**Background**

An observatory searches for short optical flashes, which can appear anywhere and fade within minutes. It needs a robotic sky survey mount: one machine that carries four cooled cameras, points them and follows the stars. It stands in a desert shelter at latitude 23°, with an opening roof, and is visited only a few times a year.

**Goals**

- The four cameras look the same way, or each leans 15° outward along the diagonal of its field. A change takes at most 20 s.
- They reach all sky above 30° altitude, and any new target within 60 s.
- Stars stay within half a pixel during 60 s exposures.
- The sensors run at least 30 K below the air.
- Work continues in 15 m/s wind, with dust and dew.
- A failed command must not drive the machine into itself. Visitors need a stop button and must not reach a pinch point.

**Constraints**

- Four mounts a year.
- Each camera has a 2048 × 2048 sensor with 15 µm pixels, and an 85 mm f/1.2 lens of 1.025 kg with EF bayonet, 44 mm from flange to sensor.
- The pier has a flat top, 0.9 × 0.9 m, with two M12 bolts 70 mm apart on its north-south centre line, the nearer one 250 mm from the edge away from the pole. The mount needs at least 0.5° of trim in altitude and 2.5° in azimuth.
- In motion it stays within 1.0 m width, 1.3 m length and 1.0 m height above the pier.
- At most 100 kg in all, in units of no more than 50 kg for two people to lift.
- The site's cabinet supplies 24 V for drives and 12 V for cameras, 350 W together.
- The maker is a small instrument workshop. Its lathe swings 300 mm, and four units a year don't pay for moulds or casting patterns.

**Design reasoning**

**What the sky and the wind ask**

One pixel covers 15 µm / 85 mm = 36″, so the tracking allowance is 18″. A camera's field is 20.5° wide. Wind of 15 m/s gives 135 Pa. On about 0.15 m² of cameras, with a drag factor of 1.2, that is 24 N, or 7 N m at 0.3 m from an axis.

**Design decisions**

1. **An equatorial fork.** An altitude-azimuth mount would turn these wide fields during an exposure and need a third motion. A German mount hangs the cradle beside the polar axis. About 33 kg of cradle and cameras at 0.35 m would need an equal moment opposite, and the mount would have to turn over at the meridian. The fork holds the cradle where both axes cross, 440 mm above the pier, and tracks through the meridian.

2. **Friction drives, not worm wheels.** A worm wheel at the lathe's 300 mm limit with 0.02 mm of tooth error wanders by 0.02/150 rad = 28″ as the worm turns, and needs some backlash to run freely. A smooth ring has no teeth and no backlash. The polar ring is 430 mm across and runs on 30 mm rollers, a reduction of 14.3. A 100:1 strain wave set and a stepper precede it. One thirty-second of a step is 1.8°/32/1,433 = 0.14″. Friction can creep, so a 21-bit encoder (0.62″) sits on the polar shaft itself, behind the friction stage.

3. **Weight makes the polar grip.** The cradle overhangs the ring, and the tail bearing is only 126 mm behind it. This short lever presses each roller with about 1,250 N. The rollers stand 48° to each side of the ring's lowest point; at 30° the same load would press with only about 970 N. Grip is 0.15 × 1,250 N × 0.215 m = 40 N m. Unbalance and wind need 7 + 7 = 14 N m.

4. **A spring makes the declination grip.** Gravity changes direction here, so a die spring presses the roller on a 300 mm track: 224 N/mm × 4.5 mm = 1,010 N. At a friction of 0.15 that holds 23 N m, rated 20, against 1.4 + 7 = 8.4 N m. The drive hangs on a 1 mm leaf that lies on the nip's tangent, so traction neither loads nor lifts the roller. A set screw adjusts the spring by 2 mm each way, because the fork is a weldment.

5. **The rollers protect the gears.** At a friction of 0.2 they slip at 54 and 30 N m, which is 3.8 and 3.0 N m at the reducers, rated 7.8. The motors need 40/1,433 = 0.03 N m before losses and have 0.8 at standstill. Both axes use the same motor, reducer and roller.

6. **Steel fork, aluminium cradle.** The fork is 50 × 60 × 3 mm box section in S235. Half the cradle, 162 N, at 357 mm turns an arm's end by about 31″ if it is taken as a straight cantilever. With the fork on its side, the right arm alone carries all 324 N across its 50 mm width: about 84″ and 12 MPa. In 60 s the fork turns 0.25°, which changes that by 0.4″ of the 18″ allowed. Stress is low, so stiffness sets the size. The cradle is 6061-T6, because its mass loads everything behind it. Over 30 K it grows about 0.15 mm more than the fork, so the left bearing floats on a wave washer.

7. **One screw tilts four cameras.** Four tilt motors would mean four positions to match and more cables. Instead a Tr10 × 2 screw lifts a four-armed slider by 26.2 mm, and links raise each camera's inner edge. At 2 mm/s this takes 13 s, or up to 19.6 s with the last 5 mm crept. The screw locks itself, so power can fail in either mode. A spring on each camera takes up play. The four springs need about 96 N at the slider, of the 300 N available; the rest is for unbalance.

8. **The cameras.** The sensor sits on a copper cold plate, a two-stage thermoelectric module and a copper post that leads to a finned cooler. Four spring stacks of 200 N press the 40 × 40 mm module with 0.5 MPa. The chamber is sealed, with dry gas and desiccant against frost. The flange stands 45 mm from the sensor: 44, plus 1 for the 3 mm window.

9. **Finding the pole.** The base is welded 1° steeper than the site. A jack at the tail then trims 1° up and about 5° down. Two push screws turn the base by 3.2° each way about the front stud of a plate bolted to the pier.

10. **Ends of travel.** On both sky axes, limit switches trip 1° past the range, and rubber-sleeved pins are met 2° past it. Printed guards fill the open roller nips. The stop button cuts the drives and shorts the stepper coils. The gaps between cradle and fork can't be filled, because the cradle sweeps through them. So each mount comes with a safety switch for the shelter's door, a relay for the 24 V line from the cabinet, and a reset button for the outside wall. None of the three is in the model yet. Opening the door cuts all three drives and shorts the coils. They stay off until someone has seen that the shelter is empty, shut the door and pressed the button.

**Cables**

Eight 4 mm camera cables run through the hollow polar shaft, up the left arm and along the declination axis, where they take the turn by twisting. The declination drive's cables use the right arm. The bundle fills the shaft's 24 mm bore to within 0.4 mm on the radius.

**Making**

- Base and fork: sawn tube and laser-cut plate, welded. Seats are faced after welding, since welding pulls them out of line.
- Polar ring and declination track: too large for the lathe, the track by its grinding stock, so they are laser-cut, milled, hardened and ground, in 420 stainless.
- Rollers: 420 stainless, turned, hardened and ground to a crown.
- Bearing housings, drive blocks, column: milled aluminium. Camera bodies: turned.
- Guards and hood extensions: nylon powder printing, which needs no mould.
- Bought: lenses, sensors, coolers, motors, reducers, encoders, bearings, lead screw, switches, door switch with relay and reset button.

**Assembly and service**

1. Bolt the pier plate down and stand the base over its studs.
2. Fit the connection box, idler and polar drive.
3. Lower the polar shaft with its ring onto the rollers, and screw down its tail housing.
4. Dowel and screw on the fork.
5. Fit the declination drive with its spring backed off.
6. Fit the cradle, then set the spring until the axis slips at 30 N m.
7. Draw the camera cables through and wire on their plugs.
8. Fit lenses and hoods.
9. Fit the door switch, its relay and its reset button, and try them before anyone works near the powered mount.

The cradle comes off with its bearing housings. To free it, back off the declination drive's spring, unplug the ribbon at the left hub, disconnect the encoder and limit switches at the junction block on the right arm, take the camera plugs off their cables and draw the cables out.

**Check**

| Target | Verdict |
|---|---|
| 0 and 15° spread, within 20 s | Not shown yet: 21.2 mm at full speed take 10.6 s; the last 5 mm are crept onto the stop, and may take up to 9 s, which makes 19.6 s. The creep speed is to be set and timed |
| Sky above 30° altitude | Met for pointing: all above 22°, with ±90° in hour angle and −45° to +145° in declination. Toward −45° the polar ring cuts into the rear cameras' fields, most of all in wide mode; how much is to be tested |
| New target in 60 s | Met by the drives' rated speed: 180° at 4°/s is 45 s, which leaves 15 s for ramps; to be timed |
| Half a pixel in 60 s | To be tested |
| 30 K cooling | To be tested |
| 15 m/s wind, dust and dew | Wind met for grip; shake, dust and dew to be tested |
| Overrun, stop button | Provided; to be tested |
| No pinch point in reach | Missed by the mount alone: the roller nips are guarded, but not the gaps between cradle and fork. The door switch must keep all three drives off while anyone is inside; it is to be fitted on site and tested before release |
| EF lens and sensor distance | Met as drawn: 44 + 1 for the window = 45 mm; focus at infinity to be tested |
| Pier, 0.5° and 2.5° trim | Met: bolt holes 70 mm apart, feet at least 22 mm inside the pier's edges at full trim; 1° up, 5° down, 3.2° each way |
| 1.0 × 1.3 × 1.0 m | Met: 0.81 × 1.10 × 0.80 m, before the supply plug |
| 100 kg; 50 kg a unit | Met by estimate: 80 kg; heaviest unit about 35 kg; to be weighed |
| 350 W | Met by the rails' ratings: 24 V × 6 A + 12 V × 16 A = 336 W; about 3 W for the door relay makes 339 W; to be measured |

**Trade-offs**

- At 15° neighbouring cameras point 21.1° apart, which leaves a gap of about 0.6° between fields. The stop screws can be set to 14° to close it.
- In wide mode the hoods would touch the fork at −49°; the roller slips on its buffers by −48°. That last degree is to be measured before release.
- No camera has its own pointing trim. Its constant offset is found from the stars.
- There is no brake. Without power, the motors' detent torque must hold the axes, which takes 14/1,433 = 0.01 N m; their data sheet is to be checked for it.
- A power cut drops the door relay too. The drives then stay off until someone comes to the shelter and presses the reset button. With only a few visits a year this stays open: the relay needs a battery-backed supply, and the buyer must be asked how long cuts last.
- A base is welded for its site; the jack covers only 6° of latitude.

design.py (build123d, millimetres) builds the pieces and their assembly, and ends with product, the parts list, where each made piece names the folder of its shop programs. Its other words: bodies: what moves as one, the first standing still; joins: how the copies of a body hold; joints: a tree, each at 0 in the pose drawn; stops: copies that meet at the end of a range; loops: pins that close a linkage; couples: gears, screws, belts and cables; springs: their two ends; cables: drawn only; order: each copy with the way it comes from, and how far; show: about six seconds of the product at work; stands: false if it is held, hung or bolted down; mounted: what a wall, door or bench holds; slack: loose by nature, but captive; yearly: how many are made in a year; spec: the ratings, loads, sizes and flows of such a product; drives: what moves each axis; tools: tool points with their payload; unit: two parts of one bought reducer or screw. Part 1 of 5:

FILE: design.py
from functools import cache
from math import asin, cos, degrees, hypot, radians, sin, sqrt, tan

from build123d import *


def sind(angle):
    return sin(radians(angle))


def cosd(angle):
    return cos(radians(angle))


def tand(angle):
    return tan(radians(angle))


def polar(radius, *angles):
    return [(radius * cosd(a), radius * sind(a)) for a in angles]


def ring(radius, count, start=0):
    return polar(radius, *(start + 360 * k / count for k in range(count)))


def grid(xs, ys):
    return [(x, y) for x in xs for y in ys]


def both(size):
    return (-size, size)


LATITUDE, HOUR, DECLINATION = 24, 9, 27.5  # the base is welded 1 degree steeper than its site, so that the jack trims both ways
HOUR_LIMITS, DECLINATION_LIMITS = (-90, 90), (-45, 145)  # the buffers stop the hoods short of the fork, also when spread
CROSSING_Y, CROSSING_Z = -232, 440  # where the polar and declination axes cross
TILT, FOCUS_TRAVEL, SHUTTER_SWING = 15, 13, 50
QUARTERS, DIAGONALS = (0, 90, 180, 270), (45, 135, 225, 315)

# ---- Threads and fits
PITCH = {2: 0.4, 2.5: 0.45, 3: 0.5, 4: 0.7, 5: 0.8, 6: 1, 8: 1.25, 12: 1.75, 16: 2}
CLEARANCE = {2: 2.4, 2.5: 2.9, 3: 3.4, 4: 4.5, 5: 5.5, 6: 6.6, 8: 9, 12: 13.5}
CAP_HEAD = {2: (3.8, 1.5), 2.5: (4.5, 2), 3: (5.5, 2.5), 4: (7, 3), 5: (8.5, 4), 6: (10, 5), 8: (13, 6)}  # ISO 4762: head, key
SUNK_HEAD = 2.24  # ISO 10642, in diameters
SHOULDER_SCREW = {4: (7, 3, 2, 7), 5: (9, 4, 2.5, 8)}  # by the shoulder: head, its height, key, and length of the thread
LEAD_IN, PLAY, WIDE_PLAY = 0.5, 0.03, 0.11  # chamfer on seats and spigots; play on a spigot's radius, and on that of a camera's covers
PRESS, SLIP = 0.02, 0.02  # a pin's hole is reamed so much under or over the pin
CLOSE = 0.005  # play on the radius of the spigots that centre a strain wave set
FACING = 2  # stock on a plate that is faced once its frame is welded
CORD, GROOVE_DEPTH, GROOVE_WIDTH = 2, 1.5, 2.8  # O-rings
FINE_PITCH = {8: 1, 12: 1, 16: 1.5, 22: 1.5, 27: 1.5, 32: 1.5}  # limit switches, plugs, sockets, stop button and gland
VENT = 4  # in closed tubes

# ---- Base: x across, y to the rear from the cross bar's front face
BASE_W, BASE_H, BASE_WALL, BASE_R = 40, 80, 2, 2
LEG_ANGLE, LEG_TIP_Y, LEG_CAP_T = 17, -378, 3
LEG_LENGTH, REAR_BAR_Y, REAR_BAR_WALL, TAIL_BAR_Y, TAIL_BAR_WALL = 815, 376, 4, 236, 3
BAR_HALF, BRACE_X, BRACE_ANGLE = 250, 96, 37
PAD_W, PAD_T, PAD_FRONT, PAD_DEPTH, WEDGE_DEPTH = 112, 10, 350, 72, 36
LUG_Z, LUG_REACH, LUG_CORNER, ANCHOR_LUG, JACK_LUG = 26, 30, 10, (50, 50, 6), (70, 95, 12)
JACK_D, JACK_L, JACK_BALL, JACK_NECK, JACK_Z, JACK_PAD, JACK_NUT_T = 12, 125, 10, (6, 9), 8, (32, 11), 10.8  # from the ball's centre; the pad's diameter and height
AZIMUTH_REACH, AZIMUTH_SLOT, AZIMUTH_SLEEVE, AZIMUTH_SCREW = 72, (42, 21), (12.2, 18, 11.5), (6, 45)  # 3 degrees each way
PIER_W, PIER_SPAN, PIER_T, PIER_BOLTS, PIER_STUDS = 50, (50, 304), 10, grid([0], (120, 190)), (110, 140)  # M12
SEAT_WASHER, THIN_NUT_T = ((36, 6), (24, 3)), 6  # DIN 6319 G and C: diameter and height

# ---- Roller blocks: z along the roller, 0 at the rear face; y up
ROLLER_R, ROLLER_ANGLE, BLOCK_REAR = 15, 48, 414
ROLLER_NIP = 0.03
ROLLER_CROWN = 1000  # radius along the tread: a roller that stands a little askew still bears near its middle
BLOCK_W, BLOCK_L, BLOCK_BOTTOM, BLOCK_FLOOR, CHEEK_T = 84, 52, -44, -20, 14
DRIVE_TOP, DRIVE_CORNER, IDLER_R, IDLER_SHOULDER, IDLER_TANGENT = 36, 22, 29, -14, 30.6
ROLLER_BEARING, ROLLER_SPIGOT, ROLLER_FLOAT = (25, 37, 7), 4, 0.15  # 6805
UNDER_SCREWS = grid(both(36), (-CHEEK_T / 2, -28))  # M5
FOOT_DOWEL, FOOT_DOWELS = (6, 24), grid(both(27), [-17.5])  # through the foot, into block and pad
CHEEK_SCREWS = [*grid(both(7), [-37]), *grid(both(17), [-33]), *grid(both(30), [-26])]  # M3
ROLLER_CAP_R, ROLLER_CAP_T, NOSE_R, NOSE_L = 28, 3, 9, 20
ROLLER_CAP_SCREWS = ring(23, 12, 15)  # M3
GUARD_W, GUARD_GAP, GUARD_FOOT, GUARD_SCREW_X = 23.4, 1, 4, 26  # guards keep fingers and grit out of the nips; M3
POLAR_GUARD, DECLINATION_GUARD = [(0, 0), (0, 30), (-20, 16), (-38, -12)], [(-10, 0), (-10, 30), (-38, 30)]  # above the floor, before roller and track are cut out
FOOT_W, FOOT_T, FOOT_CORNER = 110, 10, 8
FOOT_SCREWS = [*grid((-34, 0, 34), [6]), *grid(both(49), (22, 62))]  # M5, from the pad's front edge

# ---- Drive unit: z along the roller, 0 at the block's rear face
WAVE_OD, WAVE_W, WAVE_PD, WAVE_CUP, WAVE_RATIO = 50, 6, 35.56, 18.5, 100  # size 14 strain wave set
WAVE_BOSS, WAVE_BORE, WAVE_BOSS_T, WAVE_HUB, WAVE_HUB_H = 23, 11, 3, 14.6, 10
SPLINE_SCREWS, OUTPUT_SCREWS = ring(22, 6), ring(8.5, 6)  # M3 and M4
SEAL = (25, 35, 6)
OUTPUT_Z = 8
SPLINE_Z = OUTPUT_Z + WAVE_CUP
GEAR_R, CUP_ROOM_R, ADAPTER_T, ADAPTER_SPIGOT = 38, 19, 5, 5.5
GEAR_SCREWS, GEAR_FLANGE = ring(31, 4, 22.5), 12.5  # M4
MOTOR_S, MOTOR_L, MOTOR_FRONT, MOTOR_REAR, MOTOR_CORNER = 56.4, 45, 5, 12, 4  # NEMA 23
MOTOR_PITCH, MOTOR_PILOT, MOTOR_PILOT_H, MOTOR_SHAFT, MOTOR_SHAFT_L, MOTOR_FLAT = 47.14, 38.1, 1.6, 6.35, 21, 0.5
MOTOR_SCREWS = grid(both(MOTOR_PITCH / 2), both(MOTOR_PITCH / 2))  # M5
MOTOR_Z = SPLINE_Z + MOTOR_SHAFT_L
GEAR_L = MOTOR_Z - ADAPTER_T

# ---- Polar ring and shaft: y along the axis toward the tail, 0 at the crossing
RING_R, RING_RIM_R, RING_BORE_R, RING_W, RING_WEB, RING_Y = 215, 194, 160, 20, 6, 378
RING_SCREWS = ring(178, 20, 9)  # M8
PLATE_T = 8
HUB_Y = RING_Y + RING_W - PLATE_T
HUB_WINDOWS, HUB_WINDOW_R = polar(105, 45, 135) + grid(both(62), [-65]), 42
SHAFT_D, SHAFT_WALL, TAIL_Y, TAIL_FLANGE_R = 76.1, 3.2, 495, 50  # the short tail levers the fork's weight onto the rollers
GUSSET_T, GUSSET_H, GUSSET_L, GUSSET_NIB = 4, 100, 75, 8

# ---- Fork: x along the declination axis, y toward the polar ring
ROOT_R, ROOT_TOP, ROOT_BORE = 158, 45, 50
ROOT_SCREWS = [*grid((-80, -30, 30, 80), [-120]), *grid((-125, -60, 60, 125), [-10])]  # M8
ROOT_DOWEL, ROOT_DOWELS = 6, grid(both(95), [15])
ARM_W, ARM_H, ARM_WALL, ARM_R, ARM_X, ARM_Z, ARM_BEND = 50, 60, 3, 2, 270, -74, 45
BEAM_Y, BEAM_HALF = HUB_Y - PLATE_T - ARM_W / 2, 110
SEAT_W, SEAT_L, SEAT_T, KNEE_Z = 120, 54, 10, -16
CABLE_PORT, RIBBON_PORT = 24, 14
KNEE_PORT, JUNCTION_PORT = (58, -8), (68, -12)  # on the outer wall of the left knee, and of the right one
JUNCTION, JUNCTION_PITCH, JUNCTION_LAMPS = (36, 24, 22), 28, (-7, 0, 7)  # the block over the right port; its lamps show supply and limit switches
POST_Y, POST_T, POST_TOP, POST_OUT = 235, 12, 84, 290
POST_INNER, BLOCK_STEP = [(15, -36), (40, -29)], (15, 6)  # post and block are cut back where a spread camera's hood sweeps past
TIE_W, TIE_T, TIE_R, TIE_LAP, TIE_FLAT, TIE_ANGLE = 45, 4, 4, 7, 28, 20
LEAF_T, EAR_SPAN, EAR_H, EAR_ROOT_R = 1, (46.5, 57), 14.5, 11  # the leaf lies on the nip's tangent, so traction neither loads nor lifts the roller
LEAF_BRACKET_T, LEAF_BRACKET_FOOT, LEAF_BRACKET_END = 12, (-29, 15), (-48, -12)  # along the roller, at the post and at the leaf
EAR_SCREWS, LEAF_SCREWS = grid([51.5], (-CHEEK_T / 2, CHEEK_T / 2 - BLOCK_L)), grid([POST_TOP - LEAF_BRACKET_T / 2], (-42, -31, -20))  # M5
DIE_SPRING, SPRING_SEAT, SPRING_AT = (20, 10, 32), 1.5, [(0, -24)]  # outside, inside, free length; an M5 screw's head pilots it
PRELOAD_SCREW, PRELOAD_TRAVEL = (6, 20), 2  # a set screw with a lock nut sets the die spring's length on the welded fork, by so much each way
SPRING_CUP_T, SPRING_CUP_PILOT_L, SPRING_ROOM = 2.5, 4, 0.5  # the cup between screw and spring, and the play on its diameters
BLOCK_SWING, BLOCK_RELIEF = 2, 2  # the welded fork turns the block on its leaf by up to this angle: its guards are cut back by as much, and its side over the arm by the relief
DEC_BLOCK_X = 260
WEIGHT, WEIGHT_Y = (ARM_W, 60, 140), 154  # on the left arm, against the declination drive and its track

# ---- Main bearings: z outboard along the axis, 0 at the disc's outer face; the foot toward -y
MAIN_BEARING = (35, 55, 10)  # 6907
HOUSING_Z, HOUSING_L, HOUSING_HALF, HOUSING_CORNER, HOUSING_LIP = 11, 42, 42, 24, 3
WAVE_WASHER = (49, 54.5, 1.2)  # bore, outside, fitted height
HOUSING_BOTTOM, HOUSING_FOOT = -37, 10
HOUSING_SCREW_X = 51
HOUSING_SCREWS = grid(both(HOUSING_SCREW_X), (7, 21, 35))  # M8, from the inner face
DRIVE_HOUSING_L, DRIVE_CAP_T, ROOF_END = 46, 4, (76, -35)  # the right housing's top face runs back as one plane
DRIVE_SEAT_TOP, DRIVE_SEAT_TAPER, ROOF_SCREWS = 70, (28, 44), grid([HOUSING_SCREW_X], (14, 35))  # M8, from behind its seat
CAP_R, CAP_T, CAP_SCREWS = 35, 3, ring(32, 4, 45)  # M3
STUB_FLANGE_R, STUB_FLANGE_T, STUB_SPIGOT_R, STUB_SPIGOT_L, STUB_BORE_R, STUB_SHOULDER_R = 30, 7, 15, 4, 12, 20.5
STUB_SCREWS = ring(24, 8, 22.5)  # M4
BEARING_Z = HOUSING_Z + HOUSING_LIP
CLIP_GROOVE, CLIP_T, CLIP_SLOT = 33, 1.5, 1.6  # DIN 471
IDLE_STUB_L, STUB_L = 28, 76
ENCODER_R, ENCODER_BORE, ENCODER_T, ENCODER_HUB, ENCODER_LEAD = 29, 28, 12, 38, (0, -25)
ENCODER_LIFT, TETHER_T, TETHER_Z = 2.5, 0.4, 1  # the encoder rides on the shaft in bearings of its own; its tether only keeps it from turning
# Two M6 screw heads turn with each axis: they trip a limit switch 1 degree past its range, and meet a hard buffer 2 degrees past it
LIMIT_R, LIMIT_ANGLE, BUFFER_R, BUFFER_ANGLE, TARGET_R, TARGET_ANGLE, TARGET_D = 41, 62, 43, 45, 42, 70, 6  # angles from the foot; a target's at the end of its range
LIMITS, BUFFERS = (polar(radius, -90 - a, -90 + a) for radius, a in ((LIMIT_R, LIMIT_ANGLE), (BUFFER_R, BUFFER_ANGLE)))
SENSOR_D, SENSOR_L, SENSOR_GAP, SENSOR_THREAD, SENSOR_NUT_T = 8, 60, 0.8, 14, 4  # the gap is set by the thread, and locked by the nut
SENSOR_Z = TARGET_D + SENSOR_GAP
STOP_PIN, STOP_PIN_L, STOP_PIN_IN, BUFFER = 8, 24, 14.5, (7.7, 24, 5)
# The camera cables, rated for twisting, come up through the left seat and housing, and lie loose along the axis as far as the cross tube
CAMERA_CABLE, HARNESS_PORT, HARNESS_Z, HARNESS_KNEE, HARNESS_DROP_X, HARNESS_LEVEL = 4, 20, 40, (18, 9), -142, -76
BRACKET_W, BRACKET_L, BRACKET_T, BRACKET_AT = 28, 12, 12, 43
BRACKET_SCREWS = grid(both(8), [0])  # M3
# Outboard of the right housing an open bracket on two standoffs holds the encoder's head before a magnet on the shaft's end
ENCODER_BRACKET, ENCODER_BRACKET_AT, ENCODER_RAIL, ENCODER_CORNER, ENCODER_WINDOW_R = (58, 44, 10), (-30, -31), 9, 8, 4
STANDOFF_L, STANDOFF_STUD, STANDOFF_PITCH = 20, 6, 49  # M3
BAR_W, BAR_STEP, BAR_SCREW_XS = 11, (3, 4.5), (-13, -2)  # under the standoffs, stepped over the cap: from where, and how deep; M3
READER_T, READER_NOSE_R, READER_REACH, READER_PITCH, READER_RIM, READER_ANGLE = 3, 7, 20, 12, 4, -126  # M3
MAGNET_R, MAGNET_L, MAGNET_BORE, MAGNET_GAP, MAGNET_SHAFT_D = 7, 20, (8, 15), 1.5, 12

# ---- Cradle: x along the declination axis, z along the cameras
CROSS_HALF, CROSS_W, CROSS_H, CROSS_WALL, CROSS_TOP = 216, 40, 60, 3, -42
RELIEF_AT, RELIEF_R, RELIEF_DEPTH, CROSS_PORT = 100, 88, 36, 30  # room for the leaning cameras, and a way that the cable plugs pass
PLUG_T, PLUG_IN = 3, 3
TOP_BEAM, TOP_BEAM_Z, TOP_FLANGE_R, TOP_FLANGE_T, TOP_FLANGE_BORE = 40, 62, 38, 6, 26
END_T, END_W, END_MARGIN, END_SCREW_Y, CRADLE_DOWEL = 8, 64, 8, 26, 4
DISC_HOLE, DISC_COUNTERBORE = 6.2, (10, 5)  # wide round the M5 screws: only the low plate is dowelled, and the top beam lies where it will
TOP_END, LOW_END = ((bottom - END_MARGIN, top + END_MARGIN) for bottom, top in ((TOP_BEAM_Z, TOP_BEAM_Z + TOP_BEAM), (CROSS_TOP - CROSS_H, CROSS_TOP)))
DISC_T, IDLE_DISC_R, DRIVE_DISC_R, TRACK_R, TRACK_BORE_R, TRACK_T, TRACK_STEP = 8, 120, 135, 150, 112, 9.5, 1
DISC_X = CROSS_HALF + END_T + DISC_T  # the discs' outer faces
TRACK_SCREWS = ring(122, 16)  # M4
HEAD_H, HEAD_WING_T, HEAD_STEP_T = 26, 10, 8
HEAD_WING, HEAD_STEP = [(40, 0), (57, 19), (20, 56)], [(20, 0), (20, 9, 4.5), (38, 9), (50, 22), (20, 52, 4.5), (20, 56)]  # right halves, y inward from the arm's end
COLUMN_TIP, COLUMN_HOLLOW_R, COLUMN_FOOT, COLUMN_FOOT_T, COLUMN_FOOT_R, COLUMN_PAD_T = 55, 113, 68, 7.5, 11, 8
COLUMN_BOTTOM, COLUMN_TOP = CROSS_TOP + COLUMN_PAD_T, TOP_BEAM_Z - TOP_FLANGE_T
COLUMN_SCREWS = [p for side in both(61.5) for row in (grid((-13.5, 0, 13.5), [side]), grid([side], (-13.5, 0, 13.5))) for p in row]  # M4
COLUMN_DOWELS = grid(both(45), [0])
COLUMN_TOP_SCREWS, STOP_SCREWS = polar(30, 90, 270), polar(33, *DIAGONALS)  # M5, and the M4 that set the tilt between 14 and 16 degrees
SLIDER_R, SLIDER_BOTTOM, SLIDER_TOP, SLIDER_ARM_W, SLIDER_ARM_H, SLIDER_PAD, SLIDER_ROOT_R = 15, -10, 22, 10, 12, 8, 3.5
SCREW_BEARING, SCREW_D, SCREW_LEAD, SCREW_STUD, SCREW_TOP, SCREW_END = (8, 22, 7), 10, 2, 11, 60, 89  # 608 and Tr10 x 2
NUT_R, NUT_L, NUT_FLANGE_R, NUT_FLANGE_T, NUT_SCREWS = 7, 18, 12.5, 3.5, ring(9.5, 4, 45)  # M3
COUPLING_R, COUPLING_L, COUPLING_Z, COUPLING_PORT = 8, 23, 78, 20
SLIDER_SENSORS, SLIDER_SENSOR_L = (-5, 33), 45  # heights: each trips 4 to 5 before its stop, onto which the motor then creeps at its current limit
MOUNT_W, MOUNT_T, MOUNT_BOSS_R, MOUNT_BOSS_H, MOUNT_POST_R, MOUNT_POST_H = 38, 6, 14, 5, 4, 3
MOUNT_SCREWS, GEARMOTOR_SCREWS = grid(both(15), both(15)), ring(9.5, 4)  # M3
MOUNT_COUNTERBORE, MOUNT_PILOT_L, MOUNT_BORE = (6.5, 4), 3, 8
GEARMOTOR_R, GEARMOTOR_L, GEARMOTOR_SHAFT, GEARMOTOR_SHAFT_L, GEARMOTOR_BOSS_R = 13, 60, 6, 20, 6
GEARMOTOR_Z = TOP_BEAM_Z + TOP_BEAM + MOUNT_BOSS_H + MOUNT_T
TERMINAL_X, TERMINAL_SCREWS = -120, grid(both(19), [0])  # M3

# ---- Tilt: the cameras' pivots and links
CAMERA_R, PIVOT_Z = 160, -6
LINK_R, LINK_L, LINK_W, LINK_T, LINK_FLOAT = 58, 34, 9, 3, 0.1  # two flat links hang on the ends of each cross pin
LINK_PIN, LINK_PIN_L, CROSS_PIN_NOTCH, TILT_PLAY = 6, 30, 1, 0.03  # play on the diameter of pins and trunnions
LINK_SCREW = (4, 4, 3)  # shoulder, its length, and thread
FLANGE_W, FLANGE_T, PAD_SCREWS, PAD_PILOT, PAD_PILOT_L = 30, 4, grid(both(10), both(10)), 6, 4  # M3
TRUNNION_D, TRUNNION_L, TRUNNION_COLLAR, TONGUE_W, TONGUE_H, TONGUE_L = 8, 14, 1, 25, 11, 15.5
PILLOW_R, PILLOW_L, PILLOW_W, PILLOW_T, PILLOW_FLOAT, BUSH = 9, 28, 32, 4, 0.1, (8, 12, 12)
PILLOW_SCREWS, PILLOW_DOWELS = grid(both(12.5), (6, 22)), grid(both(12.5), [14])  # M3, from the inner face
PILLOW_DOWEL, PILLOW_DOWEL_IN, OILER = (3, 10), 4, (10, 11.5)
# A spring pulls each camera's inner edge down with 9 to 23 N, which is 1 to 2.4 N m, and takes up the play of pins, trunnions, slider and nut
TILT_SPRING, TILT_SPRING_R = (1, 8, 50, 62), 53  # wire, outside, coils and free length; from the column's axis
TAB_W, TAB_DROP, TAB_ROOT_R, HOOK_EYE, HOOK_EDGE, SPRING_GUSSET, SPRING_GUSSET_T = 3, 12.5, 2.5, 2, 2.5, 41, 4

# ---- Camera: z along the lens, 0 at the pivots
BAND_R, BAND_HALF, BAND_PAD_R, BAND_PAD_W, BAND_ROOT_R = 87.5, 18.5, 94, 32, 6
PILLOW_AT = BAND_PAD_R + FLANGE_T + TRUNNION_COLLAR + PILLOW_FLOAT
CHAMBER_R, FLOOR_TOP, FLOOR_BOTTOM, SKIRT_R, SKIRT_BOTTOM = 78, -18, -26, 73, -30
CASE_R, CASE_WALL, CASE_BOTTOM, REAR_T, REAR_SKIN, REAR_RIM_R = 85, 3, -71, 8, 4, 74
CASE_SCREWS, CASE_SCREW_Z = (-100, 20, 140), (-26, -67)  # M2
GAS_PORTS = (-115, 65)  # M4
COVER_R, COVER_TOP, COVER_SPIGOT, COVER_UNDER, COVER_RIB_R, COVER_SCREWS = 88, 28, 12, 20.5, 72, ring(83, 6)  # M3
PLATE_R, PLATE_BOTTOM, PLATE_TOP, PLATE_SCREWS = 77, 27, 35.5, ring(68, 4, 45)  # M3
TRIM_GAP, TRIM_SCREWS = 0.2, ring(68, 4, 51)  # an M3 pushes beside each screw that pulls: they set the lens square to the sensor
RIM_HOLE, PLATE_RIM_HOLES, COVER_RIM_HOLES = (2.5, 3), [-122], (-122, -78)  # diameter and depth; angles
COLLAR_R, COLLAR_TOP, COLLAR_BORE_R, COLLAR_LEDGE, APERTURE_R = 33, 44.2, 28.2, 37, 23
WINDOW_R, WINDOW_T, WINDOW_SEAL_R, WINDOW_FLOAT = 30, 3, 25.8, 0.25  # the O-ring holds the glass against the lens plate
LENS_LUGS, BAYONET_TURN, LUG_PLAY = ((0, 54), (115, 46), (230, 54)), 60, 2  # Canon EF: middle and span of each lug, unequal so that the lens goes in one way only
BAYONET_T, THROAT_R, LUG_R, LUG_GAP, LUG_T, BAYONET_SCREWS = 1.2, 27, 25.3, 2, 1.5, ring(30.6, 4, 45)  # Canon EF; M2
FINGER_T, FINGER_R, FINGER_ROOT, FINGER_SPAN, FINGER_BEND, FINGER_FREE = 0.6, (25.4, 27.8), (16, 22), 26, 1, 3  # leaf springs; angles from a lug's middle
LUG_STOP, LUG_STOP_R = (2, 10), 26.4
LOCK_R, LOCK_ANGLE, LOCK_BODY, LOCK_TIP, LOCK_PROUD, LOCK_TRAVEL = 30.6, 110, (3.2, 6), 2, 1.2, 1.4
LOCK_LEVER, LOCK_LEVER_Z, LOCK_SLOT, LOCK_SPRING = (1.5, 8), 3.5, 2, (0.3, 2.8, 9, 11, 8)  # wire, outside, coils, free and fitted length
LENS_Z = COLLAR_TOP + FINGER_T + BAYONET_T
POST_R, POST_HEAD_R, POST_HEAD_T, GAP_PAD_T, POST_SCREWS = 18, 38, 4, 0.7, ring(33.5, 4, 45)  # M3
PELTIER_W, PELTIER_T, FOIL_T, COLD_W, COLD_T, COLD_EAR = 40, 6.4, 0.2, 46, 5, 11
CCD_W, CCD_T, BOND_T = 44, 4, 0.2  # a soft film takes up what copper and ceramic shrink apart
COLD_SCREWS, COLD_PIN, COLD_BUSH, COLD_BUSH_FLANGE = ring(27, 4), (4, 16, 3), (6, 4), (8, 1)  # shoulder screws in insulating bushes locate the plate
COLD_SPRING = (4.2, 8, 3.2)  # seven disc springs on each, 200 N: 0.5 MPa on the module; bore, outside and fitted height
THERMISTOR, THERMISTOR_X = (2, 8), -12  # in the cold plate's edge
POST_FACE = FLOOR_TOP + POST_HEAD_T
PELTIER_Z = POST_FACE + FOIL_T
COLD_Z = PELTIER_Z + PELTIER_T + FOIL_T
COLD_TOP = COLD_Z + COLD_T
CCD_Z = COLD_TOP + BOND_T  # its face lies 44 mm behind the flange, plus a third of the window
SHUTTER_R, SHUTTER_ANGLE, BLADE_R, BLADE_T, BLADE_Z, BLADE_ARM = 56, 155, 26, 0.5, 10, 14
ACTUATOR_R, ACTUATOR_H, ACTUATOR_SCREWS, BLADE_SCREWS = 13, 22, grid([0], both(17)), grid([0], both(4))  # M3 and M2
(FEED_AT,), (DRYER_AT,) = polar(58, -90), polar(60, 20)
FEED_FLANGE, FEED_SLOT, FEED_SCREWS, FEED_SOCKET = (52, 16, 3), (36, 8), grid(both(22), [0]), (33, 5, 4.5)  # M3
FEED_PINS, FEED_PIN, FEED_PIN_TOP = grid(range(-15, 16, 2), both(1)), 0.5, 7  # 2 x 16 at 2 mm, straight into their socket on the main board
BOARD_PINS, BOARD_SOCKET = grid(both(1), range(-10, 11, 2)), (5, 23, 4.5)  # 2 x 11 at 2 mm, between the boards
CONTACT_WAY = (25.8, 40)  # the lens lead drops through the plate at the first radius, and is potted in the cover at the second
CONTACT_LEAD, CONTACT_HOLE, CHANNEL_W, CHANNEL_DEPTH = 1.5, 3.2, 4, 5
BOARD_R, BOARD_BORE_R, BOARD_T, BOARD_POSTS, BOARD_GAP = 75, 22, 1.6, ring(69, 3, 90), 12
MAIN_BOARD_Z = FLOOR_BOTTOM - BOARD_GAP - BOARD_T
POWER_BOARD_Z = MAIN_BOARD_Z - BOARD_GAP - BOARD_T
SOCKETS, SOCKET_D, SOCKET_OUT, PLUG_L = polar(62, 45, 135), 16, 10, 30  # M16 x 1.5
(FAN_HOLE,), (BOARD_LINK,), FAN_PORT = polar(56, 71), polar(56, 180), 12  # the fan's plug passes its port
REAR_PLUGS, REAR_CRIMP, REAR_LEAD = {"power": (40, -8), "network": (-40, -8), "fan": (0, -45)}, 1, 1.4  # side-entry plugs under the power board, facing -y; their leads end in the crimps
COOLER_W, COOLER_H, COOLER_BASE, COOLER_TURN, FIN_T, FIN_COUNT, SHROUD_T = 80, 43, 5, 45, 0.8, 25, 1.2
COOLER_SCREWS, FAN_W, FAN_T = ring(42, 4), 60, 15  # M4
SHROUD_RIM_T, SHROUD_RIM_H = 1, 7

# ---- Lens and hood: z = 0 at the lens's flange
LENS_R, LENS_L, LENS_FLAT, FOCUS_RING, FOCUS_RIBS, GRIP_RIBS = 45.75, 83.5, 35.5, (57, 72), 90, (27, 37)
SCALE_WINDOW, SCALE_SPAN, SCALE_TICKS, SCALE_TICK_Z = (38.5, 45.5), 44, range(-106, -73, 4), (34, 38)
LENS_SEAMS, SEAM = ((42.5, 23), (LENS_R - 0.3, 54)), 0.4
HOOD_GROOVE = (39.5, 79.5, 81.5)  # radius, from, to
HOOD = [(46, 78), (50, 82), (53.5, 100), (57, 127), (59, 141)]  # outside
HOOD_WALL, EXTENSION_R, EXTENSION_TOP, EXTENSION_WALL, EXTENSION_BAND = 1.6, 71, 190, 1.2, 2

# ---- Connection box: z to the rear from the rear bar
BOX_W, BOX_H, BOX_D, BOX_T, BOX_R = 200, 72, 72, 2, 2
LID_RIM, LID_FOAM = 2, (6, 3)  # the foam strip is squeezed by a third
BOX_POSTS, BOX_PORT, BOX_PORT_Z = grid(both(90), both(26)), 32, 52  # M4
GLAND_FLATS, GLAND_L, GLAND_THREAD, GLAND_BORE, GLAND_POTTING = 36, 24, 8, 24, (4, 14)
BUNDLE_R, OUTER_LAY_R, RIBBON_LAY, RIBBON_WIRE = 5.5, 9.6, 180, 1.4  # the camera cables lie in a ring, and the others round them
RIBBON_COLOURS = ("#9a6fc4", "#e8e8e4", "#e6d040", "#6f9a78", "#e6d040", "#a0a0a0")
OUTER_LAY = {"declination motor": (-26, 4), "declination encoder": (0, 4), "declination limits": (26, 3), "polar motor": (-56, 4), "polar encoder": (-86, 3),
             "west limit": (-108, 3), "east limit": (-128, 3)}  # angle and diameter
DRIVE_BOARD, DRIVE_BOARD_POSTS, DRIVE_BOARD_Z, STANDOFF_HOLE = (164, 60), grid((-77, 0, 77), both(25)), 8, 4.2  # M3
STOP_X, CONNECTOR_X, CONNECTOR_CUT, CONNECTOR_SCREWS = 62, -45, (52, 35), grid(both(35), both(16))  # M4
DRIVE_PLUGS = {"supply": (-63, -8), "bus": (-45, -12), "stop": (62, -4), "spread": (-58, 23), "east limit": (-41.5, 23), "west limit": (-29.5, 23), "polar encoder": (-14, 23),
               "polar motor": (12, 23), "declination motor": (26.5, 23), "declination encoder": (43.5, 23), "declination limits": (60.5, 23)}

# ---- Sizes that follow from those above
JACK_TRAVEL = JACK_Z + JACK_L - LUG_Z - JACK_LUG[2] - 2 * JACK_NUT_T  # until its head meets the lock nut
STUD_YS = (BASE_W + LUG_REACH, REAR_BAR_Y - BASE_W / 2 - AZIMUTH_REACH)
AZIMUTH_TRAVEL = (AZIMUTH_SLOT[0] - AZIMUTH_SLEEVE[1]) / 2  # until the slot's end meets the sleeve
AZIMUTH_SWING = degrees(asin(AZIMUTH_TRAVEL / (STUD_YS[1] - STUD_YS[0])))
AZIMUTH_BACK, AZIMUTH_OUT = (360 * way / PITCH[AZIMUTH_SCREW[0]] for way in (AZIMUTH_TRAVEL, (JACK_LUG[0] - AZIMUTH_SLEEVE[1]) / 2 + 1))  # a push screw backed off, and right out
ROLLER_X, ROLLER_Z = polar(RING_R + ROLLER_R - ROLLER_NIP, ROLLER_ANGLE - 90)[0]
PAD_TOP = ROLLER_Z + BLOCK_BOTTOM - FOOT_T
SEAT_Y = SEAT_T - HOUSING_BOTTOM  # the seat plate's back, from the axis
KNEE_Y = SEAT_Y + (KNEE_Z - ARM_Z) / tand(ARM_BEND)
ELBOW_Y = BEAM_Y - (ARM_X - BEAM_HALF) * tand(ARM_BEND)
DEC_ROLLER_Y = TRACK_R + ROLLER_R - ROLLER_NIP
LEAF_Y = ROLLER_R - LEAF_T / 2
SPRING_GAP = POST_Y - DEC_ROLLER_Y + BLOCK_BOTTOM
SPRING_CUP_BACK = SPRING_SEAT + SPRING_CUP_T
ARM_TOP = ARM_Z + ARM_H / 2
LEVER = CAMERA_R - LINK_R
TILT_SPRING_Z = (CROSS_TOP - CROSS_H + SPRING_GUSSET_T, PIVOT_Z - TAB_DROP)
SPREAD_TRAVEL = LEVER * sind(TILT) + sqrt(LINK_L**2 - (LEVER * (1 - cosd(TILT))) ** 2) - LINK_L


def height_of(level, y):
    """Height over the floor, at y, of the plane that lies `level` above the polar axis."""
    return CROSSING_Z + (level - (y - CROSSING_Y) * sind(LATITUDE)) / cosd(LATITUDE)


def bar_half(y):
    return BAR_HALF - y * tand(LEG_ANGLE)


BRACE_START = BRACE_X + BASE_W / 2 / sind(BRACE_ANGLE)
BASE_TUBE, ARM_TUBE = (BASE_W, BASE_H, BASE_WALL, BASE_R), (ARM_W, ARM_H, ARM_WALL, ARM_R)
CROSS_TUBE, TOP_TUBE = (CROSS_W, CROSS_H, CROSS_WALL, 0), (TOP_BEAM, TOP_BEAM, CROSS_WALL, 0)
SQUARE, HALF_BEND = (0, 0), ARM_BEND / 2
# Sawn tubes lie along x from 0: section, length on the centre line, and (mitre, bevel) at each end
TUBES = {
    "Base leg": (BASE_TUBE, LEG_LENGTH, SQUARE, SQUARE),
    "Cross bar": (BASE_TUBE, 2 * bar_half(BASE_W / 2), (LEG_ANGLE, 0), (-LEG_ANGLE, 0)),
    "Rear bar": ((BASE_W, BASE_H, REAR_BAR_WALL, BASE_R), 2 * bar_half(REAR_BAR_Y), (LEG_ANGLE, 0), (-LEG_ANGLE, 0)),
    "Tail bar": ((BASE_W, BASE_W, TAIL_BAR_WALL, BASE_R), 2 * bar_half(TAIL_BAR_Y), (LEG_ANGLE, 0), (-LEG_ANGLE, 0)),
    "Brace": (BASE_TUBE, (BAR_HALF - BRACE_START) / (cosd(BRACE_ANGLE) - sind(BRACE_ANGLE) * tand(LEG_ANGLE)), (90 - BRACE_ANGLE, 0), (-BRACE_ANGLE - LEG_ANGLE, 0)),
    "Tail post": (BASE_TUBE, height_of(-SEAT_Y, TAIL_BAR_Y) - BASE_H, SQUARE, (-LATITUDE, 0)),
    "Fork beam": (ARM_TUBE, 2 * BEAM_HALF, (-HALF_BEND, 0), (HALF_BEND, 0)),
    "Fork diagonal": (ARM_TUBE, (ARM_X - BEAM_HALF) / cosd(ARM_BEND), (-HALF_BEND, 0), (HALF_BEND, 0)),
    "Right arm": (ARM_TUBE, ELBOW_Y - KNEE_Y, (0, HALF_BEND), (-HALF_BEND, 0)),
    "Left arm": (ARM_TUBE, ELBOW_Y - KNEE_Y, (0, HALF_BEND), (HALF_BEND, 0)),
    "Knee": (ARM_TUBE, (KNEE_Z - ARM_Z) / sind(ARM_BEND), (0, -ARM_BEND), (0, -HALF_BEND)),
    "Cross tube": (CROSS_TUBE, 2 * CROSS_HALF, SQUARE, SQUARE),
    "Cross arm": (CROSS_TUBE, CROSS_HALF - CROSS_W / 2, SQUARE, SQUARE),
    "Top beam": (TOP_TUBE, 2 * CROSS_HALF, SQUARE, SQUARE),
}
O_RINGS = {"Adapter": 46.5, "Post": 32.5, "Cover": 152.5, "Window": 52.4}  # bores as fitted, stretched from the whole millimetre


# ================================================================ Features that many pieces share
HANG, STAND = (Align.CENTER, Align.CENTER, Align.MAX), (Align.CENTER, Align.CENTER, Align.MIN)
FLIP = Rot(180, 0, 0)


def above(points, z):
    """Places on a face that looks up; z of each place points out of the metal."""
    return [Pos(x, y, z) for x, y in points]


def below(points, z):
    return [Pos(x, y, z) * FLIP for x, y in points]


def behind(points, y):
    """Places (x, z) on a face that looks toward +y."""
    return [Pos(x, y, z) * Rot(-90, 0, 0) for x, z in points]


def before(points, y):
    return [Pos(x, y, z) * Rot(90, 0, 0) for x, z in points]


def around(radius, z, *angles):
    """Places on a round face that looks outward."""
    return [Rot(0, 0, a) * Pos(radius, 0, z) * Rot(0, 90, 0) for a in angles]


def within(frames, places):
    return [frame * place for frame in frames for place in places]


def drill(places, d, depth):
    with Locations(*places):
        Cylinder(d / 2, depth, align=HANG, mode=Mode.SUBTRACT)


def tap(places, d, depth, blind=True, run_out=3):
    """A metric thread; a blind one is drilled `run_out` pitches deeper."""
    drill(places, d, depth)
    if blind:
        drill(places, d - PITCH[d], depth + run_out * PITCH[d])


def clear(places, d, depth):
    drill(places, CLEARANCE[d], depth)


def bevel(places, d, size=LEAD_IN):
    """A 90 degree mouth on holes of diameter d."""
    with Locations(*places):
        Cone(d / 2, d / 2 + size, size, align=HANG, mode=Mode.SUBTRACT)


def sink(places, d, depth):
    """Holes for countersunk screws."""
    clear(places, d, depth)
    bevel(places, CLEARANCE[d], (SUNK_HEAD * d - CLEARANCE[d]) / 2)


def seat(places, d, depth):
    """A reamed or bored seat with its lead-in."""
    drill(places, d, depth)
    bevel(places, d)


def blind_seat(places, d, depth):
    """A reamed hole for a pin, drilled deeper than the reamer goes."""
    seat(places, d, depth)
    drill(places, round(d - 0.2, 1), depth + 2)


def outline(points, plane=Plane.XY):
    """A closed outline; a point (x, y, radius) is rounded."""
    with BuildSketch(plane) as sketch:
        with BuildLine():
            Polyline(*(p[:2] for p in points), close=True)
        make_face()
        for x, y, radius in (p for p in points if len(p) == 3):
            fillet(sketch.vertices().sort_by_distance((x, y))[0], radius)
    return sketch.sketch


def mirrored(half):
    """A whole outline from its right half."""
    return [*half, *((-x, *rest) for x, *rest in reversed(half))]


def broken(profile):
    """A turned profile; a point (r, z, size) gets a chamfer of that size."""
    points = []
    for last, (r, z, *size), following in zip([profile[-1], *profile], profile, [*profile[1:], profile[0]]):
        for other in (last, following) if size else ():
            share = size[0] / hypot(other[0] - r, other[1] - z)
            points.append((r + (other[0] - r) * share, z + (other[1] - z) * share))
        if not size:
            points.append((r, z))
    return points


def turn(profile, mode=Mode.ADD):
    revolve(outline(broken(profile), Plane.XZ), axis=Axis.Z, mode=mode)


def groove(radius, z, depth=GROOVE_DEPTH, width=GROOVE_WIDTH):
    """Points of a groove in a turned profile that runs upward, from z."""
    return [(radius, z), (radius - depth, z), (radius - depth, z + width), (radius, z + width)]


def disc(radius, z0, z1, bore=0, at=((0, 0),), mode=Mode.ADD):
    with BuildSketch(Plane.XY.offset(z0)) as sketch:
        with Locations(*at):
            Circle(radius)
            if bore:
                Circle(bore, mode=Mode.SUBTRACT)
    extrude(sketch.sketch, amount=z1 - z0, mode=mode)


def block(xs, ys, zs, mode=Mode.ADD):
    with Locations((min(xs), min(ys), min(zs))):
        Box(*(abs(b - a) for a, b in (xs, ys, zs)), align=Align.MIN, mode=mode)


def prism(points, z0, z1, mode=Mode.ADD):
    extrude(outline(points, Plane.XY.offset(z0)), amount=z1 - z0, dir=(0, 0, 1), mode=mode)


def hexagon(flats, z0, z1, mode=Mode.ADD):
    prism(ring(flats / sqrt(3), 6), z0, z1, mode)


def tube(name):
    """A sawn length of box section."""
    (w, h, wall, r), length, start, end = TUBES[name]
    with BuildSketch(Plane.YZ.offset(-h)) as section:
        RectangleRounded(w, h, r) if r else Rectangle(w, h)
        Rectangle(w - 2 * wall, h - 2 * wall, mode=Mode.SUBTRACT)
    extrude(section.sketch, amount=length + 2 * h)
    for x, (mitre, slope), keep in ((0, start, Keep.TOP), (length, end, Keep.BOTTOM)):
        split(bisect_by=Plane((x, 0, 0), z_dir=(1, -tand(mitre), -tand(slope))), keep=keep)


def vented(name):
    """A tube of the base, with a vent in its rear wall."""
    (w, _, wall, _), length, *_ = TUBES[name]
    with BuildPart() as part:
        tube(name)
        drill(behind([(length / 2, 0)], w / 2), VENT, wall)
    return part.part


# ================================================================ Base
@cache
def make_base_leg():
    with BuildPart() as leg:
        tube("Base leg")
        drill(below([(LEG_LENGTH / 2, 0)], -BASE_H / 2), VENT, BASE_WALL)
    return leg.part


@cache
def make_leg_cap():
    with BuildPart() as cap:
        with BuildSketch():
            RectangleRounded(BASE_W, BASE_H, BASE_R)
        extrude(amount=LEG_CAP_T)
    return cap.part


@cache
def make_cross_bar():
    return vented("Cross bar")


@cache
def make_brace():
    return vented("Brace")


@cache
def make_tail_bar():
    return vented("Tail bar")


@cache
def make_tail_post():
    return vented("Tail post")


@cache
def make_rear_bar():
    middle = TUBES["Rear bar"][1] / 2
    with BuildPart() as bar:
        tube("Rear bar")
        drill(below([(middle, 0)], -BASE_H / 2), VENT, REAR_BAR_WALL)
        tap(behind([(middle + x, z) for x, z in BOX_POSTS], BASE_W / 2), 4, REAR_BAR_WALL, blind=False)
    return bar.part


def wedge_height(y):
    return height_of(PAD_TOP - PAD_T, y) - BASE_H


@cache
def make_pad_wedge():
    """Tilts a pad square to the polar ring."""
    with BuildPart() as wedge:
        extrude(outline([(0, 0), (WEDGE_DEPTH, 0), (WEDGE_DEPTH, wedge_height(WEDGE_DEPTH)), (0, wedge_height(0))], Plane.YZ), amount=PAD_W / 2, both=True)
    return wedge.part


def on_foot(points):
    """A roller block's places (x, z), from the pad's front edge."""
    return [(x, BLOCK_REAR - PAD_FRONT + z) for x, z in points]


@cache
def make_pad():
    """Both pads and the tail's seat are faced and holed in one setting of the welded base."""
    with BuildPart() as pad:
        block(both(PAD_W / 2), (0, PAD_DEPTH), (0, PAD_T))
        tap(above(FOOT_SCREWS, PAD_T), 5, PAD_T, blind=False)
        seat(above(on_foot(FOOT_DOWELS), PAD_T), FOOT_DOWEL[0] + SLIP, PAD_T)
    return pad.part


def lug(width, length, thickness):
    with BuildSketch() as sketch:
        Rectangle(width, length, align=(Align.CENTER, Align.MIN))
        fillet(sketch.vertices().group_by(Axis.Y)[-1], LUG_CORNER)
    extrude(sketch.sketch, amount=thickness)


@cache
def make_anchor_lug():  # the base turns in azimuth about the stud in this lug
    thickness = ANCHOR_LUG[2]
    with BuildPart() as anchor:
        lug(*ANCHOR_LUG)
        clear(above([(0, LUG_REACH)], thickness), JACK_D, thickness)
    return anchor.part


AZIMUTH_SCREWS = within([Pos(0, AZIMUTH_REACH, 0)], around(JACK_LUG[0] / 2, JACK_LUG[2] / 2, 0, 180))


@cache
def make_jack_lug():  # carries the latitude screw, and the two that push on the tail stud and set the azimuth
    width, _, thickness = JACK_LUG
    with BuildPart() as jack:
        lug(*JACK_LUG)
        with BuildSketch():
            with Locations((0, AZIMUTH_REACH)):
                RectangleRounded(*AZIMUTH_SLOT, thickness / 4)
        extrude(amount=thickness, mode=Mode.SUBTRACT)
        tap(above([(0, LUG_REACH)], thickness), JACK_D, thickness, blind=False)
        tap(AZIMUTH_SCREWS, AZIMUTH_SCREW[0], (width - AZIMUTH_SLOT[0]) / 2, blind=False)
    return jack.part


@cache
def make_pier_plate():  # the fixed half of the polar alignment; two M12 bolts hold it on the pier
    with BuildPart() as plate:
        block(both(PIER_W / 2), PIER_SPAN, (0, PIER_T))
        fillet(plate.edges().filter_by(Axis.Z), LUG_CORNER)
        tap(above(grid([0], STUD_YS), PIER_T), JACK_D, PIER_T, blind=False)
        clear(above(PIER_BOLTS, PIER_T), JACK_D, PIER_T)
    return plate.part


# ================================================================ Rollers and their drive
JOURNAL_R, ROLLER_SEAT_R = ROLLER_BEARING[0] / 2, ROLLER_BEARING[1] / 2
TREAD = (ROLLER_SPIGOT + ROLLER_BEARING[2] - BLOCK_L, -ROLLER_SPIGOT - ROLLER_BEARING[2])
OUTER_RING_R = ROLLER_SEAT_R - 2  # spigots bear outside this, on the outer ring alone
TREAD_R, TREAD_EDGE = ROLLER_R + 0.05, 0.8  # before the crown is ground
ROLLER_FRONT = [(0, ROLLER_SPIGOT - BLOCK_L), (JOURNAL_R, ROLLER_SPIGOT - BLOCK_L, LEAD_IN), (JOURNAL_R, TREAD[0]), (TREAD_R, TREAD[0], TREAD_EDGE), (TREAD_R, TREAD[1], TREAD_EDGE), (JOURNAL_R, TREAD[1])]
IDLER_ROLLER = [*ROLLER_FRONT, (JOURNAL_R, -ROLLER_SPIGOT, LEAD_IN), (0, -ROLLER_SPIGOT)]
DRIVE_ROLLER = [*ROLLER_FRONT, (JOURNAL_R, OUTPUT_Z, LEAD_IN), (WAVE_BORE / 2 - CLOSE, OUTPUT_Z), (WAVE_BORE / 2 - CLOSE, OUTPUT_Z + 2.5, LEAD_IN), (0, OUTPUT_Z + 2.5)]
CAP_SPIGOT = [(0, -1), (OUTER_RING_R, -1), (OUTER_RING_R, ROLLER_FLOAT - ROLLER_SPIGOT), (ROLLER_SEAT_R - PLAY, ROLLER_FLOAT - ROLLER_SPIGOT, LEAD_IN), (ROLLER_SEAT_R - PLAY, 0),
              (ROLLER_CAP_R, 0), (ROLLER_CAP_R, ROLLER_CAP_T, LEAD_IN)]
ROLLER_CAP = [*CAP_SPIGOT, (0, ROLLER_CAP_T)]
NOSE_CAP = [*CAP_SPIGOT, (NOSE_R, ROLLER_CAP_T), (NOSE_R, ROLLER_CAP_T + NOSE_L, 1), (0, ROLLER_CAP_T + NOSE_L)]

GEAR_HOUSING = [(OUTER_RING_R, -ROLLER_SPIGOT), (ROLLER_SEAT_R - CLOSE, -ROLLER_SPIGOT, LEAD_IN), (ROLLER_SEAT_R - CLOSE, 0), (GEAR_R, 0, LEAD_IN), (GEAR_R, GEAR_L, LEAD_IN), (WAVE_OD / 2, GEAR_L, 1),
                (WAVE_OD / 2, SPLINE_Z), (CUP_ROOM_R, SPLINE_Z), (CUP_ROOM_R, SEAL[2] + 1), (SEAL[1] / 2, SEAL[2] + 1, LEAD_IN), (SEAL[1] / 2, 1), (OUTER_RING_R, 1)]
MOTOR_ADAPTER = [(MOTOR_PILOT / 2 + CLOSE, -ADAPTER_SPIGOT), (WAVE_OD / 2 - CLOSE, -ADAPTER_SPIGOT, 0.3), *groove(WAVE_OD / 2 - CLOSE, 1.5 - ADAPTER_SPIGOT), (WAVE_OD / 2 - CLOSE, 0), (GEAR_R, 0, LEAD_IN),
                 (GEAR_R, ADAPTER_T, LEAD_IN), (MOTOR_PILOT / 2 + CLOSE, ADAPTER_T, LEAD_IN)]


@cache
def make_roller_foot():
    """Takes either block: y runs from the pad's front edge."""
    with BuildPart() as foot:
        block(both(FOOT_W / 2), (0, PAD_DEPTH), (0, FOOT_T))
        chamfer(foot.edges().filter_by(Axis.Z).group_by(Axis.Y)[0], FOOT_CORNER)
        clear(above(FOOT_SCREWS, FOOT_T), 5, FOOT_T)
        sink(below(on_foot(UNDER_SCREWS), 0), 5, FOOT_T)
        seat(below(on_foot(FOOT_DOWELS), 0), FOOT_DOWEL[0] - PRESS, FOOT_T)
    return foot.part


def foot_holes():
    """In the bottom of a block that stands on a foot."""
    d, length = FOOT_DOWEL
    tap(before(UNDER_SCREWS, BLOCK_BOTTOM), 5, 10)
    seat(before(FOOT_DOWELS, BLOCK_BOTTOM), d + SLIP, (length - FOOT_T) / 2 + 3)


def idler_outline(z0, z1):
    with BuildSketch(Plane.XY.offset(z0)) as sketch:
        with BuildLine():
            Line((BLOCK_W / 2, IDLER_SHOULDER), polar(IDLER_R, IDLER_TANGENT)[0])
            mirror(about=Plane.YZ)
            ThreePointArc(polar(IDLER_R, IDLER_TANGENT, 90, 180 - IDLER_TANGENT))
            Polyline((BLOCK_W / 2, IDLER_SHOULDER), (BLOCK_W / 2, BLOCK_BOTTOM), (-BLOCK_W / 2, BLOCK_BOTTOM), (-BLOCK_W / 2, IDLER_SHOULDER))
        make_face()
    extrude(sketch.sketch, amount=z1 - z0, dir=(0, 0, 1))


@cache
def make_idler_block():
    """Rear cheek and floor; the bearing stops on the seat's lip."""
    front = CHEEK_T - BLOCK_L
    with BuildPart() as idler:
        idler_outline(front, 0)
        block(both(BLOCK_W), (BLOCK_FLOOR, IDLER_R), (front, -CHEEK_T), Mode.SUBTRACT)
        seat(below([(0, 0)], -CHEEK_T), ROLLER_BEARING[1], CHEEK_T - ROLLER_SPIGOT)
        disc(OUTER_RING_R, -ROLLER_SPIGOT, 1.5 - ROLLER_SPIGOT, mode=Mode.SUBTRACT)
        tap(below(CHEEK_SCREWS, front), 3, 7)
        tap(behind([(GUARD_SCREW_X, -BLOCK_L / 2)], BLOCK_FLOOR), 3, 7.5)
        foot_holes()
    return idler.part


@cache
def make_idler_cheek():
    with BuildPart() as cheek:
        idler_outline(-BLOCK_L, CHEEK_T - BLOCK_L)
        seat(below([(0, 0)], -BLOCK_L), ROLLER_BEARING[1], CHEEK_T)
        tap(below(ROLLER_CAP_SCREWS, -BLOCK_L), 3, 6)
        sink(below(CHEEK_SCREWS, -BLOCK_L), 3, CHEEK_T)
    return cheek.part


BLOCK_SIDE = [(BLOCK_W / 2, BLOCK_BOTTOM), (BLOCK_W / 2, DRIVE_TOP - DRIVE_CORNER), (BLOCK_W / 2 - DRIVE_CORNER, DRIVE_TOP)]


def drive_block(corners, guard_xs):
    prism(corners, -BLOCK_L, 0)
    block(both(BLOCK_W), (BLOCK_FLOOR, DRIVE_TOP), (CHEEK_T - BLOCK_L, -CHEEK_T), Mode.SUBTRACT)
    seat([*above([(0, 0)], 0), *below([(0, 0)], -BLOCK_L)], ROLLER_BEARING[1], CHEEK_T)
    tap(below(ROLLER_CAP_SCREWS, -BLOCK_L), 3, 6)
    tap(above(GEAR_SCREWS, 0), 4, 9)
    tap(behind(grid(guard_xs, [-BLOCK_L / 2]), BLOCK_FLOOR), 3, 7.5)


@cache
def make_polar_block():
    with BuildPart() as drive:
        drive_block(mirrored(BLOCK_SIDE), [-GUARD_SCREW_X])
        foot_holes()
    return drive.part


@cache
def make_declination_block():  # an ear on each cheek takes the leaf
    (height, depth), (side, shoulder), under = BLOCK_STEP, BLOCK_SIDE[1], LEAF_Y - EAR_H
    ear = [(side, under, EAR_ROOT_R), (EAR_SPAN[1], under), (EAR_SPAN[1], LEAF_Y), (side + shoulder - LEAF_Y, LEAF_Y, EAR_ROOT_R)]
    with BuildPart() as drive:
        drive_block([BLOCK_SIDE[0], *ear, *mirrored(BLOCK_SIDE)[2:]], both(GUARD_SCREW_X))
        block(both(BLOCK_W), (BLOCK_BOTTOM, BLOCK_BOTTOM + height), (-BLOCK_L, depth - BLOCK_L), Mode.SUBTRACT)
        block((-BLOCK_W, BLOCK_RELIEF - side), (BLOCK_BOTTOM, DRIVE_TOP), (-BLOCK_L, 0), Mode.SUBTRACT)
        tap(before(SPRING_AT, BLOCK_BOTTOM) + behind(EAR_SCREWS, LEAF_Y), 5, 10)
    return drive.part


def nip_guard(corners, track_at, track_r):
    """Stands on a block's floor and fills the wedge between roller and track; z = 0 in the middle of the slot."""
    side, screw = -ROLLER_R - GUARD_GAP, [(-GUARD_SCREW_X, 0)]
    with BuildPart() as guard:
        prism([(side, BLOCK_FLOOR), (side, 0), *corners, (corners[-1][0], BLOCK_FLOOR)], *both(GUARD_W / 2))
        disc(ROLLER_R + GUARD_GAP, *both(GUARD_W), mode=Mode.SUBTRACT)
        disc(track_r + GUARD_GAP, *both(GUARD_W), at=[track_at], mode=Mode.SUBTRACT)
        clear(behind(screw, BLOCK_FLOOR + GUARD_FOOT), 3, GUARD_FOOT)
        drill(behind(screw, DRIVE_TOP), 6.5, DRIVE_TOP - BLOCK_FLOOR - GUARD_FOOT)
    return guard.part


@cache
def make_polar_guard():  # the block's floor closes the other nip
    return nip_guard(POLAR_GUARD, (ROLLER_X, -ROLLER_Z), RING_R)


@cache
def make_declination_guard():
    return nip_guard(DECLINATION_GUARD, polar(DEC_ROLLER_Y, 90 + BLOCK_SWING)[0], TRACK_R)


def crown():
    with BuildSketch(Plane.XZ) as waste:
        with Locations((ROLLER_R, sum(TREAD) / 2)):
            Rectangle(1, TREAD[1] - TREAD[0])
            with Locations((-ROLLER_CROWN, 0)):
                Circle(ROLLER_CROWN, mode=Mode.SUBTRACT)
    revolve(waste.sketch, axis=Axis.Z, mode=Mode.SUBTRACT)


@cache
def make_idler_roller():
    with BuildPart() as roller:
        turn(IDLER_ROLLER)
        crown()
    return roller.part


@cache
def make_drive_roller():  # its end takes the flexspline of a size 14 strain wave set
    with BuildPart() as roller:
        turn(DRIVE_ROLLER)
        crown()
        tap(above(OUTPUT_SCREWS, OUTPUT_Z), 4, 6.5)
    return roller.part


@cache
def make_roller_cap():
    with BuildPart() as cap:
        turn(ROLLER_CAP)
        sink(above(ROLLER_CAP_SCREWS, ROLLER_CAP_T), 3, ROLLER_CAP_T)
        tap(above([(0, 0)], ROLLER_CAP_T), 5, ROLLER_CAP_T + 1, blind=False)  # takes a puller; a short screw closes it
    return cap.part


@cache
def make_nose_cap():
    with BuildPart() as cap:
        turn(NOSE_CAP)
        sink(above(ROLLER_CAP_SCREWS[::3], ROLLER_CAP_T), 3, ROLLER_CAP_T)
    return cap.part


@cache
def make_gear_housing():  # seats the circular spline, 50 H7; the motor goes on square or diagonally
    with BuildPart() as housing:
        turn(GEAR_HOUSING)
        clear(above(GEAR_SCREWS, GEAR_L), 4, GEAR_L)
        drill(above(GEAR_SCREWS, GEAR_L), 8, GEAR_L - GEAR_FLANGE)
        tap(above(ring(MOTOR_PITCH / sqrt(2), 8), GEAR_L), 5, 11.5)
        tap(above(SPLINE_SCREWS, SPLINE_Z), 3, 7)
    return housing.part


@cache
def make_motor_adapter():  # NEMA 23 face
    with BuildPart() as adapter:
        turn(MOTOR_ADAPTER)
        clear(above(MOTOR_SCREWS, ADAPTER_T), 5, ADAPTER_T)
    return adapter.part


# ================================================================ Polar ring, shaft and fork
RING_RECESS = RING_W - PLATE_T - RING_WEB
POLAR_RING = [(RING_BORE_R, PLATE_T), (RING_RIM_R, PLATE_T), (RING_RIM_R, 0, LEAD_IN), (RING_R, 0, LEAD_IN), (RING_R, RING_W, LEAD_IN), (RING_RIM_R, RING_W, LEAD_IN),
              (RING_RIM_R, RING_W - RING_RECESS), (RING_BORE_R, RING_W - RING_RECESS)]
SHAFT_L = TAIL_Y - HUB_Y - 2 * PLATE_T
SHAFT_BORE_R = SHAFT_D / 2 - SHAFT_WALL


def targets(foot, limits):
    """On the turning face of an axis; `foot` is the angle at which the housing's foot lies when the axis stands at 0."""
    return polar(TARGET_R, *(foot - limit + side * TARGET_ANGLE for side, limit in zip((1, -1), limits)))


TAIL_TARGETS = targets(-90, HOUR_LIMITS)


@cache
def make_polar_ring():
    """The friction track of the polar axis; z = 0 at its back, which centres on the hub plate."""
    with BuildPart() as track:
        turn(POLAR_RING)
        clear(above(RING_SCREWS, RING_W - RING_RECESS), 8, RING_WEB)
    return track.part


@cache
def make_hub_plate():
    with BuildPart() as plate:
        turn([(SHAFT_BORE_R - 2, 0), (RING_RIM_R - PLAY, 0), (RING_RIM_R - PLAY, PLATE_T, 1), (SHAFT_BORE_R - 2, PLATE_T)])
        drill(above(HUB_WINDOWS, PLATE_T), 2 * HUB_WINDOW_R, PLATE_T)
        tap(above(RING_SCREWS + ROOT_SCREWS, PLATE_T), 8, PLATE_T, blind=False)
        seat(above(ROOT_DOWELS, PLATE_T), ROOT_DOWEL - PRESS, PLATE_T)
    return plate.part


@cache
def make_polar_tube():
    with BuildPart() as shaft:
        disc(SHAFT_D / 2, 0, SHAFT_L, SHAFT_BORE_R)
    return shaft.part


@cache
def make_gusset():
    with BuildPart() as gusset:
        prism([(GUSSET_NIB, 0), (GUSSET_H, 0), (GUSSET_H, GUSSET_NIB), (GUSSET_NIB, GUSSET_L), (0, GUSSET_L), (0, GUSSET_NIB)], 0, GUSSET_T)
    return gusset.part


def stub_seat(top):
    """Centre and screw holes for a stub shaft, in a plate from 0 to top."""
    seat(above([(0, 0)], top), 2 * STUB_SPIGOT_R, top)
    clear(above(STUB_SCREWS, top), 4, top)


@cache
def make_tail_flange():
    with BuildPart() as flange:
        disc(TAIL_FLANGE_R, 0, PLATE_T)
        stub_seat(PLATE_T)
        tap(above(TAIL_TARGETS, PLATE_T), TARGET_D, PLATE_T, blind=False)
    return flange.part
